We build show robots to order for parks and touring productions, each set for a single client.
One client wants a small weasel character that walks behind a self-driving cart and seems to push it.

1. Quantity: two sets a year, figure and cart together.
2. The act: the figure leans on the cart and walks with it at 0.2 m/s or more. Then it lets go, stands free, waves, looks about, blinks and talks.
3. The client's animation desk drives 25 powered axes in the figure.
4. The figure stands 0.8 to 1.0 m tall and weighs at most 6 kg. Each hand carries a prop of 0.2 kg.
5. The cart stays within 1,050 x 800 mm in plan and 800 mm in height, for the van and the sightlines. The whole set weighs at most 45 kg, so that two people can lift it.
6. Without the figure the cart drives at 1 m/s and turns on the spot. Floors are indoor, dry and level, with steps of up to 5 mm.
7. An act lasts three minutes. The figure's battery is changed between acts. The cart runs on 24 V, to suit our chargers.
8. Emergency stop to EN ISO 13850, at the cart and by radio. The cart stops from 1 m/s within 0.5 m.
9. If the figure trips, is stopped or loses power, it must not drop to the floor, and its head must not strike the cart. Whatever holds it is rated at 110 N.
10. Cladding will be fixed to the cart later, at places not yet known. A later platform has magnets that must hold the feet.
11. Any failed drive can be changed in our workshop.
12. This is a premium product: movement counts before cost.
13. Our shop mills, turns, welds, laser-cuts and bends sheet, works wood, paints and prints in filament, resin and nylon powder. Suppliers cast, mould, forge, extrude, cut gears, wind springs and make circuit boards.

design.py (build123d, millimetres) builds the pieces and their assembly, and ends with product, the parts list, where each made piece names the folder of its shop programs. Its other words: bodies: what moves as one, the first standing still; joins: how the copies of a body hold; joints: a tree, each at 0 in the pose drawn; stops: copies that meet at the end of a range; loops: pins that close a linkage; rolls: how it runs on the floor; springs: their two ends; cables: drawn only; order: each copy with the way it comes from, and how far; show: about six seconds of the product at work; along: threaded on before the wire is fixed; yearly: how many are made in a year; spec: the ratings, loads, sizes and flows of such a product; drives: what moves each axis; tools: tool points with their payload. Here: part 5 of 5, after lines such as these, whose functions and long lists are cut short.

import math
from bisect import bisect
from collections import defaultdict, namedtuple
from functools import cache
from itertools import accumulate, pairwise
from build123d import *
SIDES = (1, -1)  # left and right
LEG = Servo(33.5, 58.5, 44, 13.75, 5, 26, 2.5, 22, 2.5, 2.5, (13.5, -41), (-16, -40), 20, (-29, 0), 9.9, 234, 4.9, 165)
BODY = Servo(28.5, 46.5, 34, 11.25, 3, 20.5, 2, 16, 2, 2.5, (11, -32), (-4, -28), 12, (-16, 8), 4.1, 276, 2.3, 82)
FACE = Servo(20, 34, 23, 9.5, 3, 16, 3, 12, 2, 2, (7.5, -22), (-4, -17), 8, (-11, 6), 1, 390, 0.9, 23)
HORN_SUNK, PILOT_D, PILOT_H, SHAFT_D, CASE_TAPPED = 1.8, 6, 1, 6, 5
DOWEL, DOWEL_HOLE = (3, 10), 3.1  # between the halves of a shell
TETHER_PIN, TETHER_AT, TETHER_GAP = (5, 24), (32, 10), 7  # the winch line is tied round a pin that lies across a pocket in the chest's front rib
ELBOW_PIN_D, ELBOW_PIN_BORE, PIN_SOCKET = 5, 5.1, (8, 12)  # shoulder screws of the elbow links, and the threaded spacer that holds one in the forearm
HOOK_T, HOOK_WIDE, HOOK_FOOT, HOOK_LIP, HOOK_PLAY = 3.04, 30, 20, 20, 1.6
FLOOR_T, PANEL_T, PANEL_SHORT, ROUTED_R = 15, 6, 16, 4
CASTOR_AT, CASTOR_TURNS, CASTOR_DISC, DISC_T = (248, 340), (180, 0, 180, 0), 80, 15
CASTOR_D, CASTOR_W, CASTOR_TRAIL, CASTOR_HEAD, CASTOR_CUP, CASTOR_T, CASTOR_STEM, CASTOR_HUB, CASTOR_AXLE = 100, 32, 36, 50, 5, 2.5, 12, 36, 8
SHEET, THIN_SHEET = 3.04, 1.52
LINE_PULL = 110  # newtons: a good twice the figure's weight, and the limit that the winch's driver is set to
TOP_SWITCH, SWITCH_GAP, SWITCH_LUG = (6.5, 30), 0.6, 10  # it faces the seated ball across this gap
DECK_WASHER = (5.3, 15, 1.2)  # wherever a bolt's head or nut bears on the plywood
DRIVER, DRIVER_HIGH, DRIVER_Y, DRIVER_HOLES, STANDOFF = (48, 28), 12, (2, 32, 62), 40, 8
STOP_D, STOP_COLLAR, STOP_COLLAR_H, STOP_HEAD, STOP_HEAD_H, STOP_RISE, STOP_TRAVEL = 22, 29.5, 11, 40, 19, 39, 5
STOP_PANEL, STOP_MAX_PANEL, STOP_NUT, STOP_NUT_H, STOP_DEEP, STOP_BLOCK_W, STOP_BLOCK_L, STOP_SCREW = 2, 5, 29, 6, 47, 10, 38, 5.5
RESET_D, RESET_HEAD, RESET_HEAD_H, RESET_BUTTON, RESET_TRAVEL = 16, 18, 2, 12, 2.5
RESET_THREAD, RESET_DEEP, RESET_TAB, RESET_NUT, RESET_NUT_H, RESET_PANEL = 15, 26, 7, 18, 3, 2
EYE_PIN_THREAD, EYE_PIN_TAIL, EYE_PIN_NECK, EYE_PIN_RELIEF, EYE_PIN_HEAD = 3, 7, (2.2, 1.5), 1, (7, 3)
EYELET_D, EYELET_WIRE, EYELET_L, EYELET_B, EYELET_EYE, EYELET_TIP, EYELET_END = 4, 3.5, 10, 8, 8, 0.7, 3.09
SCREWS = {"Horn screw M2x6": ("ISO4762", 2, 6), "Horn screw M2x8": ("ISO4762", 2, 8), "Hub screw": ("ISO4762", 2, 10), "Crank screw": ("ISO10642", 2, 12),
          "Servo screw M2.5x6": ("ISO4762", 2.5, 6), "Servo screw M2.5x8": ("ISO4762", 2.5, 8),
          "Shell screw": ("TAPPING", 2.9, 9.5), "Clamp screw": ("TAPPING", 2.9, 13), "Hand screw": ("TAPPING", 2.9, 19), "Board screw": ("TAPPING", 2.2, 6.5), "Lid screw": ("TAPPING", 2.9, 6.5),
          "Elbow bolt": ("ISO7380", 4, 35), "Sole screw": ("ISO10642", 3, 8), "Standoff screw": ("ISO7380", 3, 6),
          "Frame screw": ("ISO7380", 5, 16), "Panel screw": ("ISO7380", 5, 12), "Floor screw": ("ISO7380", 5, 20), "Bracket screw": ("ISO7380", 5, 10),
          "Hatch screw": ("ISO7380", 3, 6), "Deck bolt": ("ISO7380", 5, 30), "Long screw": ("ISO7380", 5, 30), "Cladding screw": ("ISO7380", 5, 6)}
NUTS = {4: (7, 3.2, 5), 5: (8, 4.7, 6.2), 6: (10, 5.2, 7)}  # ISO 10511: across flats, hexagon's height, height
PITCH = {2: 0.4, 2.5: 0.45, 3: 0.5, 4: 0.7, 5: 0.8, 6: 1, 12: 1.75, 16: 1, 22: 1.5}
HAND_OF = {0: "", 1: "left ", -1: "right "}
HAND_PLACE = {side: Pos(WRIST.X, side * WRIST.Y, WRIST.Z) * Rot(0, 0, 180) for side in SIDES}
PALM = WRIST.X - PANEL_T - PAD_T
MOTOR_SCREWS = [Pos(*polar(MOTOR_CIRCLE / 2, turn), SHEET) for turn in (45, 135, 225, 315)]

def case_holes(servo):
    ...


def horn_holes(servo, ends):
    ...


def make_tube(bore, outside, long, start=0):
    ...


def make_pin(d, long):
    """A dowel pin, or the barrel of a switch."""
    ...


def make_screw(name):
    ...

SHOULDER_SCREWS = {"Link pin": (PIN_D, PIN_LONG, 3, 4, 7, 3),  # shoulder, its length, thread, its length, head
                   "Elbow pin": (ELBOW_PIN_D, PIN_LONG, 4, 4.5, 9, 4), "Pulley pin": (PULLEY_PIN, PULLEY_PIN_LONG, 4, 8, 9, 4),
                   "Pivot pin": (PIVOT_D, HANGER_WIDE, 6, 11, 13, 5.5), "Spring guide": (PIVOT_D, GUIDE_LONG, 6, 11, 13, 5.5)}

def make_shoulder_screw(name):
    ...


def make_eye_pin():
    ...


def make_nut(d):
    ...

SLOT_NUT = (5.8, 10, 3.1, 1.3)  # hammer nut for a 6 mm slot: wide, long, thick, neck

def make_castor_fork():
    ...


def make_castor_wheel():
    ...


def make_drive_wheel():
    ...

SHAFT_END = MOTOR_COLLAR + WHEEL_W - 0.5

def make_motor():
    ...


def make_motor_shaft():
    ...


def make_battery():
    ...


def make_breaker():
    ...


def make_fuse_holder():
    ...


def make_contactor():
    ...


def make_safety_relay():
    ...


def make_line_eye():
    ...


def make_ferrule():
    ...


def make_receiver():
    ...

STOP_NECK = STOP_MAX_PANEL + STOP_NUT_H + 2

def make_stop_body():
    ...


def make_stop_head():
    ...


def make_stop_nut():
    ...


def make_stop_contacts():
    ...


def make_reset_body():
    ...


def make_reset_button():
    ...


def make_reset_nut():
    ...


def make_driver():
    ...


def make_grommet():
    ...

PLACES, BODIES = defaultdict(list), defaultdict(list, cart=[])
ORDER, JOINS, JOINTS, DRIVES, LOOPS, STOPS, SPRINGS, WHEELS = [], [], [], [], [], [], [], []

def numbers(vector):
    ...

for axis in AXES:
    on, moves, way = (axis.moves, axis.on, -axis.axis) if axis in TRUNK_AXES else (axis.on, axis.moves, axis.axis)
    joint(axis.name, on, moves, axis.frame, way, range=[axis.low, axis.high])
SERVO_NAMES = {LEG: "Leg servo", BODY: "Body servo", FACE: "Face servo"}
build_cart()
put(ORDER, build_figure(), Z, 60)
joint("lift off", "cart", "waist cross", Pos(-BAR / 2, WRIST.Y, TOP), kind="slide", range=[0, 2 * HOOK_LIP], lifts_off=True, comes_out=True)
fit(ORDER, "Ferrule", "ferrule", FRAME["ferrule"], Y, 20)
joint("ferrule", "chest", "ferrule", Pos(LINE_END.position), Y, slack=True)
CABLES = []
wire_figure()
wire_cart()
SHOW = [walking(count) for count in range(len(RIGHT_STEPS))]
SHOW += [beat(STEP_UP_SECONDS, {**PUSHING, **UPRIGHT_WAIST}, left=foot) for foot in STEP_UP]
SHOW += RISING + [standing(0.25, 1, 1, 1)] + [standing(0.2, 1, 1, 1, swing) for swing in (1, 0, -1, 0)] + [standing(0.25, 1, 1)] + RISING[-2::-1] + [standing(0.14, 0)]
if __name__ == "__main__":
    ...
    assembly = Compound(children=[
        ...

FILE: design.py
        *[place * make_castor_fork() for place in PLACES["Castor fork"]],  # Castor fork
        *[place * make_castor_wheel() for place in PLACES["Castor wheel"]],  # Castor wheel
        *[place * make_motor() for place in PLACES["Gear motor"]],  # Gear motor
        *[place * make_motor_shaft() for place in PLACES["Gear motor shaft"]],  # Gear motor shaft
        *[place * make_drive_wheel() for place in PLACES["Drive wheel"]],  # Drive wheel
        *[place * make_tube(5.3, 20, 1.2) for place in PLACES["Shaft washer"]],  # Shaft washer
        *[place * make_tube(*DECK_WASHER) for place in PLACES["Deck washer"]],  # Deck washer
        *[place * make_battery() for place in PLACES["Cart battery"]],  # Cart battery
        *[place * make_breaker() for place in PLACES["Main breaker"]],  # Main breaker
        *[place * make_fuse_holder() for place in PLACES["Control fuse"]],  # Control fuse
        *[place * make_contactor() for place in PLACES["Contactor"]],  # Contactor
        *[place * make_safety_relay() for place in PLACES["Safety relay"]],  # Safety relay
        *[place * make_receiver() for place in PLACES["Radio stop receiver"]],  # Radio stop receiver
        *[place * make_stop_body() for place in PLACES["Stop button body"]],  # Stop button body
        *[place * make_stop_head() for place in PLACES["Stop button head"]],  # Stop button head
        *[place * make_stop_nut() for place in PLACES["Stop button nut"]],  # Stop button nut
        *[place * make_stop_contacts() for place in PLACES["Stop button contacts"]],  # Stop button contacts
        *[place * make_reset_body() for place in PLACES["Reset button body"]],  # Reset button body
        *[place * make_reset_button() for place in PLACES["Reset button"]],  # Reset button
        *[place * make_reset_nut() for place in PLACES["Reset button nut"]],  # Reset button nut
        *[place * make_pin(*TOP_SWITCH) for place in PLACES["Top switch"]],  # Top switch
        *[place * make_line_eye() for place in PLACES["Line eye"]],  # Line eye
        *[place * make_ferrule() for place in PLACES["Ferrule"]],  # Ferrule
        *[place * make_driver() for place in PLACES["Motor driver"]],  # Motor driver
        *[place * make_grommet() for place in PLACES["Grommet"]],  # Grommet
        *[place * make_screw("Horn screw M2x6") for place in PLACES["Horn screw M2x6"]],  # Horn screw M2x6
        *[place * make_screw("Horn screw M2x8") for place in PLACES["Horn screw M2x8"]],  # Horn screw M2x8
        *[place * make_screw("Hub screw") for place in PLACES["Hub screw"]],  # Hub screw
        *[place * make_screw("Crank screw") for place in PLACES["Crank screw"]],  # Crank screw
        *[place * make_screw("Servo screw M2.5x6") for place in PLACES["Servo screw M2.5x6"]],  # Servo screw M2.5x6
        *[place * make_screw("Servo screw M2.5x8") for place in PLACES["Servo screw M2.5x8"]],  # Servo screw M2.5x8
        *[place * make_screw("Shell screw") for place in PLACES["Shell screw"]],  # Shell screw
        *[place * make_screw("Clamp screw") for place in PLACES["Clamp screw"]],  # Clamp screw
        *[place * make_screw("Hand screw") for place in PLACES["Hand screw"]],  # Hand screw
        *[place * make_screw("Board screw") for place in PLACES["Board screw"]],  # Board screw
        *[place * make_screw("Lid screw") for place in PLACES["Lid screw"]],  # Lid screw
        *[place * make_screw("Elbow bolt") for place in PLACES["Elbow bolt"]],  # Elbow bolt
        *[place * make_screw("Sole screw") for place in PLACES["Sole screw"]],  # Sole screw
        *[place * make_screw("Standoff screw") for place in PLACES["Standoff screw"]],  # Standoff screw
        *[place * make_screw("Frame screw") for place in PLACES["Frame screw"]],  # Frame screw
        *[place * make_screw("Panel screw") for place in PLACES["Panel screw"]],  # Panel screw
        *[place * make_screw("Floor screw") for place in PLACES["Floor screw"]],  # Floor screw
        *[place * make_screw("Bracket screw") for place in PLACES["Bracket screw"]],  # Bracket screw
        *[place * make_screw("Hatch screw") for place in PLACES["Hatch screw"]],  # Hatch screw
        *[place * make_screw("Deck bolt") for place in PLACES["Deck bolt"]],  # Deck bolt
        *[place * make_screw("Long screw") for place in PLACES["Long screw"]],  # Long screw
        *[place * make_screw("Cladding screw") for place in PLACES["Cladding screw"]],  # Cladding screw
        *[place * make_shoulder_screw("Link pin") for place in PLACES["Link pin"]],  # Link pin
        *[place * make_eye_pin() for place in PLACES["Eye pin"]],  # Eye pin
        *[place * make_shoulder_screw("Elbow pin") for place in PLACES["Elbow pin"]],  # Elbow pin
        *[place * make_shoulder_screw("Pulley pin") for place in PLACES["Pulley pin"]],  # Pulley pin
        *[place * make_shoulder_screw("Pivot pin") for place in PLACES["Pivot pin"]],  # Pivot pin
        *[place * make_shoulder_screw("Spring guide") for place in PLACES["Spring guide"]],  # Spring guide
        *[place * make_nut(4) for place in PLACES["Lock nut M4"]],  # Lock nut M4
        *[place * make_nut(5) for place in PLACES["Lock nut M5"]],  # Lock nut M5
        *[place * make_nut(6) for place in PLACES["Lock nut M6"]],  # Lock nut M6
    ])


def made(folder, material, finish):
    return {"folder": folder, "material": material, "finish": finish}


def bought(name, material, finish, grams, **more):
    return {"bought": name, "material": material, "finish": finish, "grams": grams, **more}


def thread(d, place, low, high, male=False):
    return {"male": male, "d": d, "pitch": PITCH[d], "from": numbers((place * Pos(0, 0, high)).position), "to": numbers((place * Pos(0, 0, low)).position)}


def servo_pieces(servo, title, outputs):
    name = f"bus servo {title}, 12 V, {servo.stall} N m, {servo.amps} A, metal gears, 12-bit encoder"
    pieces = {SERVO_NAMES[servo]: bought(name, "aluminium", "black plastic", servo.grams - 4, threads=[thread(servo.case_thread, p, (servo is FACE) - CASE_TAPPED, 0) for p in case_holes(servo)])}
    for output in outputs:
        holes = horn_holes(servo, SIDES if output == "output" else (1,))
        pieces[f"{SERVO_NAMES[servo]} {output}"] = bought(name, "aluminium", "black anodised aluminium", 4, threads=[thread(servo.horn_thread, p, -servo.horn_h - HORN_SUNK, 0) for p in holes])
    return pieces


BLACK, BRIGHT, PALE = "#1d1d20 plastic", "aluminium", "#b9c0c2 paint"
PRINTED = ["Chest front", "Chest back", "Battery hatch", "Belly", "Waist cross", "Pelvis front", "Pelvis back", "Hip yoke", "Hip cross", "Thigh left shell", "Thigh right shell", "Shank", "Foot",
           "Shoulder fork", "Upper arm", "Left forearm", "Right forearm", "Left hand", "Right hand", "Neck", "Neck cross", "Skull frame", "Gaze crank", "Lids", "Jaw",
           "Left head shell", "Right head shell", "Pulley block", "Lead guide"]
MADE = {**{name: ("PETG", BLACK) for name in PRINTED}, "Eye": ("PETG", "white plastic"),
        **{name: ("aluminium 6063-T6", BRIGHT) for name in ("Post", "Long top rail", "Short top rail", "Long bottom rail", "Short rail")},
        **{name: ("aluminium 5052-H32", BRIGHT) for name in ("Hook", "Tie bar", "Brace", "Hanger", "Winch bracket", "Battery strap")},
        **{name: ("mild steel S235", "blackened steel") for name in ("Sole plate", "Left swing arm", "Right swing arm")},
        **{name: ("rubber", "black rubber") for name in ("Toe pad", "Heel pad", "Palm pad")},
        "Elbow link": ("aluminium 5052-H32", "white paint"), "Stop bracket": ("aluminium 5052-H32", "yellow paint"),
        "Box tray": ("aluminium 5052-H32", PALE), "Box lid": ("aluminium 5052-H32", PALE),
        "Elbow crank": ("aluminium 5052-H32", "black paint"), "Swivel hub": ("aluminium 6061-T6", BRIGHT), "Pack pad": ("foam", "black rubber"),
        "Floor": ("plywood", "maple"), "Panel": ("plywood", "beech"),
        "Castor disc": ("aluminium 6061-T6", BRIGHT), "Drum": ("aluminium 6061-T6", BRIGHT), "Pulley": ("acetal (POM)", "black plastic"), "Wheel spring": ("spring steel", "steel"),
        "Figure board": ("FR4", "green"), "Cart board": ("FR4", "green")}
CASTOR = "swivel castor, stem or bolt hole 100 x 32, M12 x 30, 80 kg"
MOTOR = "planetary gear motor 56 mm, 24 V 150 W, 20:1, 225 rpm, 5.4 N m, with encoder and spring brake"
STOP_BUTTON = "emergency stop button 22 mm, 40 mm head, twist release, 2 NC"
RESET = "panel push button 16 mm, momentary, flush, 3 A"
SWIVEL_BEARING = "four-point contact thin section bearing KAA10XL0, 25.4 x 34.925 x 4.762, tilting moment 12 N m"

product = {
    "name": "Weasel figure with its self-driving cart",
    "yearly": 2,
    "pieces": {
        **{name: made(name.lower().replace(" ", "_"), *kind) for name, kind in MADE.items()},
        **servo_pieces(LEG, "33.5 x 58.5 x 44", ["output"]),
        **servo_pieces(BODY, "28.5 x 46.5 x 34", ["output", "horn"]),
        **servo_pieces(FACE, "20 x 34 x 23", ["output", "horn"]),
        **{name: {"bought": f"{standard} {'' if standard == 'TAPPING' else 'M'}{d}x{long}", "finish": "zinc steel" if name == "Cladding screw" else "blackened steel"} for name, (standard, d, long) in SCREWS.items()},
        **{name: bought(f"shoulder screw {d} x {long}, M{size}, 12.9", "alloy steel 12.9", "blackened steel", round(0.0062 * (d * d * long + head * head * high + size * size * tail), 1),
                        threads=[thread(size, Location(), -tail, 0, True)]) for name, (d, long, size, tail, head, high) in SHOULDER_SCREWS.items()},
        **{f"Lock nut M{d}": {"bought": f"ISO10511 M{d}"} for d in NUTS},

        "Eye pin": bought("shoulder screw 4 x 10, M3, 12.9", "alloy steel 12.9", "blackened steel", 2.1, threads=[thread(EYE_PIN_THREAD, Location(), -EYE_PIN_TAIL, -EYE_PIN_NECK[1], True)]),
        "Insert M3": {"bought": "INSERT M3x4"},
        "Long insert M3": {"bought": "INSERT M3x6"},
        "Dowel": {"bought": f"ISO2338 {DOWEL[0]}x{DOWEL[1]}"},
        "Tether pin": {"bought": f"ISO2338 {TETHER_PIN[0]}x{TETHER_PIN[1]}"},
        "Pin socket": bought("aluminium round spacer M4 x 12, threaded, outside 8", "aluminium", BRIGHT, 1.3, threads=[thread(4, Location(), -PIN_SOCKET[1], 0)]),
        "Insert M4": {"bought": "INSERT M4x6"},
        "Standoff": {"bought": f"STANDOFF M3x{STANDOFF}"},
        "Elbow bearing inner ring": {"bought": "BEARING 624"},
        "Elbow bearing outer ring": {"bought": "BEARING 624"},
        "Swivel bearing inner ring": bought(SWIVEL_BEARING, "bearing steel", "steel", 5),
        "Swivel bearing outer ring": bought(SWIVEL_BEARING, "bearing steel", "steel", 7),
        "Eyelet": bought("screw eye M4 x 10, eye 8, zinc plated steel", "zinc steel", "zinc steel", 3.4, threads=[thread(EYELET_D, Location(), -EYELET_B, 0, True)]),
        "Figure battery": bought("lithium polymer battery 3S 11.1 V 1300 mAh 60C, with protection board, thermistor and balance lead", "plastic", "blue plastic", 118),
        "Pack plug": bought("battery plug and socket XT60, 60 A", "PA6", "yellow plastic", 7),
        "Balance plug": bought("balance plug JST XH, 4 poles, on the pack's lead", "PA6", "white plastic", 0.5),
        "Pack strap": bought("self-adhesive fabric battery strap 20 x 0.5, with pull tab", "fabric", "black plastic", 1),
        "Link socket": bought("breakaway socket, 5 poles, 30 V 1 A, keyed, in a steel shell", "steel", "blackened steel", 2),
        "Link plug": bought("breakaway plug with magnet, 5 poles, 30 V 1 A, keyed, lets go at 8 N", "neodymium magnet", "black plastic", 3),
        "Slot nut": bought("hammer nut for profile 20, slot 6, M5, steel", "mild steel", "zinc steel", 1, threads=[thread(5, Location(), -SLOT_NUT[2], SLOT_NUT[3])]),
        "Castor head": bought(CASTOR, "zinc steel", "zinc steel", 82, threads=[thread(CASTOR_STEM, Location(), 0, FLOOR_T + DISC_T, True)]),
        "Castor fork": bought(CASTOR, "zinc steel", "zinc steel", 155),
        "Castor wheel": bought(CASTOR, "rubber", "black rubber", 230),
        "Gear motor": bought(MOTOR, "steel", "black paint", 2000, threads=[thread(5, p, -SHEET - 10, -SHEET) for p in MOTOR_SCREWS]),
        "Gear motor shaft": bought(MOTOR, "steel", "steel", 70, threads=[thread(5, Location(), SHAFT_END - 12, SHAFT_END)]),
        "Drive wheel": bought("drive wheel 110 x 30, polyurethane tread, bore 12 with keyway", "polyurethane", "#5a1f1f plastic", 330),
        "Shaft washer": bought("large or penny washer M5, 20 x 1.2, zinc steel", "mild steel", "zinc steel", 3),
        "Deck washer": bought("large washer M5, ISO 7093, 15 x 1.2, zinc steel", "mild steel", "zinc steel", 1.5),
        "Cart battery": bought("LiFePO4 battery 24 V 20 Ah, with protection board and thermistor", "ABS", "black plastic", 4600),
        "Main breaker": bought("thermal circuit breaker 30 A, 48 V DC, with on-off switch", "PA6", "black plastic", 45),
        "Control fuse": bought("blade fuse holder with 3 A fuse, 32 V DC", "PA6", "black plastic", 14),
        "Contactor": bought("sealed contactor 50 A, coil 24 V 3 W", "PA6", "grey plastic", 300),
        "Safety relay": bought("safety relay 22.5 mm, 24 V 2 W, two channels with cross-fault detection, monitored reset, 3 NO 5 A, with screw lugs", "PA6", "yellow plastic", 240),
        "Radio stop receiver": bought("radio stop set: receiver 24 V 1 W, two relay contacts that open within 0.1 s and on a lost signal, serial output; hand-held transmitter with latching red button", "ABS", "black plastic", 60),
        "Stop button body": bought(STOP_BUTTON, "PA6", "black plastic", 14, threads=[thread(STOP_D, Location(), -STOP_NECK, -0.5, True)]),
        "Stop button head": bought(STOP_BUTTON, "PA6", "red plastic", 14),
        "Stop button nut": bought(STOP_BUTTON, "PA6", "grey plastic", 4, threads=[thread(STOP_D, Location(), -STOP_PANEL - STOP_NUT_H, -STOP_PANEL)]),
        "Stop button contacts": bought(STOP_BUTTON, "PA6", "grey plastic", 28),
        "Reset button body": bought(RESET, "stainless steel 304", "stainless steel", 13.7, threads=[thread(RESET_D, Location(), -RESET_THREAD, 0, True)]),
        "Reset button": bought(RESET, "stainless steel 304", "stainless steel", 2.3),
        "Reset button nut": bought(RESET, "nickel brass", "nickel", 2.4, threads=[thread(RESET_D, Location(), -RESET_PANEL - RESET_NUT_H, -RESET_PANEL)]),
        "Top switch": bought("inductive proximity switch 6.5 x 30, 5 to 30 V, NPN, normally closed, 2 mm", "stainless steel 304", "blackened steel", 8),
        "Line eye": bought("flanged ceramic line eyelet, polished alumina, bore 5, 8 x 6", "ceramic", "white plastic", 0.8),
        "Ferrule": bought("steel ball stop 12 mm for 2 mm line", "mild steel", "blackened steel", 7),
        "Motor driver": bought("brushed motor driver module 24 V 13 A, PWM input, current limit", "FR4", "green", 20),
        "Grommet": bought("rubber grommet for a 20 mm hole, 20 x 15, 1.5 mm panel", "rubber", "black rubber", 1.9, flexible=True),
    },
    "bodies": BODIES,
    "joins": JOINS,
    "joints": JOINTS,
    "loops": LOOPS,
    "stops": STOPS,
    "springs": SPRINGS,
    # The servos' torques and speeds are those at 12 V, a charged pack. The figure weighs about 50 N. Walking, one flat foot takes three quarters under the hips
    #   and the hooks the rest, which asks under 2 N m of a leg servo and 0.8 of a body servo. Unhooked, it rights its chest to 3 degrees: the waist then
    #   holds under 1 N m (1.5 with both payloads), each hip under 2, knees and ankles under 0.8. The 3.4 N m at the waist on the way there last a third of a second.
    #   The pose is a push-off from one toe: 3.5 to 5 N m at that hip and knee and 1.4 to 2.8 at the shoulders, for the second that it lasts; the
    #   figure rests on both feet. With its chin up 16 degrees it turns its head freely; lower, the rail is in the muzzle's way, before the line is.
    "drives": DRIVES,
    # Figure: 11.1 V from its pack (78 A, protected) through the 60 A plug under the hatch, 2.5 mm2 and the board's two transistors (60 A each) to five
    #   fused trunks. With all their servos stalled these draw: right leg with waist pitch 24.2 A and left leg with waist roll 21.6 A (1.5 mm2, plugs
    #   for 15 A and 30 A peak, 15 A slow fuses); neck and face 9.6 A, right arm with waist twist 9.2 A and left arm 6.9 A (0.75 mm2, 10 A plugs and
    #   fuses). That is 71.5 A in all, and 21.5 A at rated torque. A servo's own plug carries that servo alone; each has its own driver and encoder.
    #   3.3 V, 1 A from the board's converter, behind a 1 A fuse and the slide switch, feeds its radio controller, inertial sensor, stop channels and lamps.
    #   The pack is charged outside the figure.
    # Cart: 24 V from its battery (protected, 40 A) on 4 mm2 through the 30 A main breaker and the 50 A contactor to three 13 A drivers, one for each
    #   gear motor (7 A rated, 13 A at peak torque) on its own pair. From the breaker a 3 A fuse feeds the cart's board: 5 V, 1 A for the controller,
    #   the three encoders, the winch's top switch and the drivers' inputs; 24 V, 2 A for the radio stop's receiver and, on a ten-core cable, the safety
    #   relay, whose first contact feeds the contactor's coil and the three brakes, each switched by a transistor. The top switch bars winding in by itself.
    # Stop: the stop button and the radio stop each open both channels of the safety relay. The contactor drops and the brakes set at once. The relay stays
    #   out until the reset button is pressed and let go, and the controller, which sees it drop, waits for a new start. The relay's two other contacts send
    #   24 V down two cores of the link lead; both boards read them, and the figure's servos have their supply only while both are live. An open or pinched
    #   core, or a pulled plug, is a stop. The link's other three cores are ground and the serial line that keeps the stride in step with the wheels; if
    #   the figure falls silent or tilts, the cart stops.
    # The servos have no brakes and the line leads down from the rail, so a figure that went limp on its feet would swing its head into the rail. Its stop is
    #   therefore a controlled one (category 1): two timers on its board keep the servos' supply on for about 3.5 s and then cut it, whatever the controller
    #   does. In that time it unhooks, turns its head aside and crouches along the braked line until its cheek lies on the pulley block, with 11 of the
    #   line's 78 of drop left. A pack that runs down to 10.2 V starts the same move.
    "cables": CABLES,
    "tools": [{"on": HAND_OF[side].capitalize() + "hand-1", "at": numbers((HAND_PLACE[side] * Pos(PALM, 0, HOOK_FOOT)).position), "payload_kg": 0.2} for side in SIDES],
    "rolls": {"along": [-1, 0, 0], "wheels": WHEELS},
    "order": ORDER,
    "show": SHOW,
    "spec": {"grams": 38000, "volts": 24,
             "loads": [{"on": "Tether pin-1", "newtons": LINE_PULL, "way": [-0.7, 0.1, 0.7]}, *({"on": f"Pulley-{k}", "newtons": 1.4 * LINE_PULL} for k in (1, 2)),
                       *({"on": f"Hook-{k}", "newtons": LINE_PULL / 2, "way": [0, 0, 1]} for k in (1, 2))]},
}
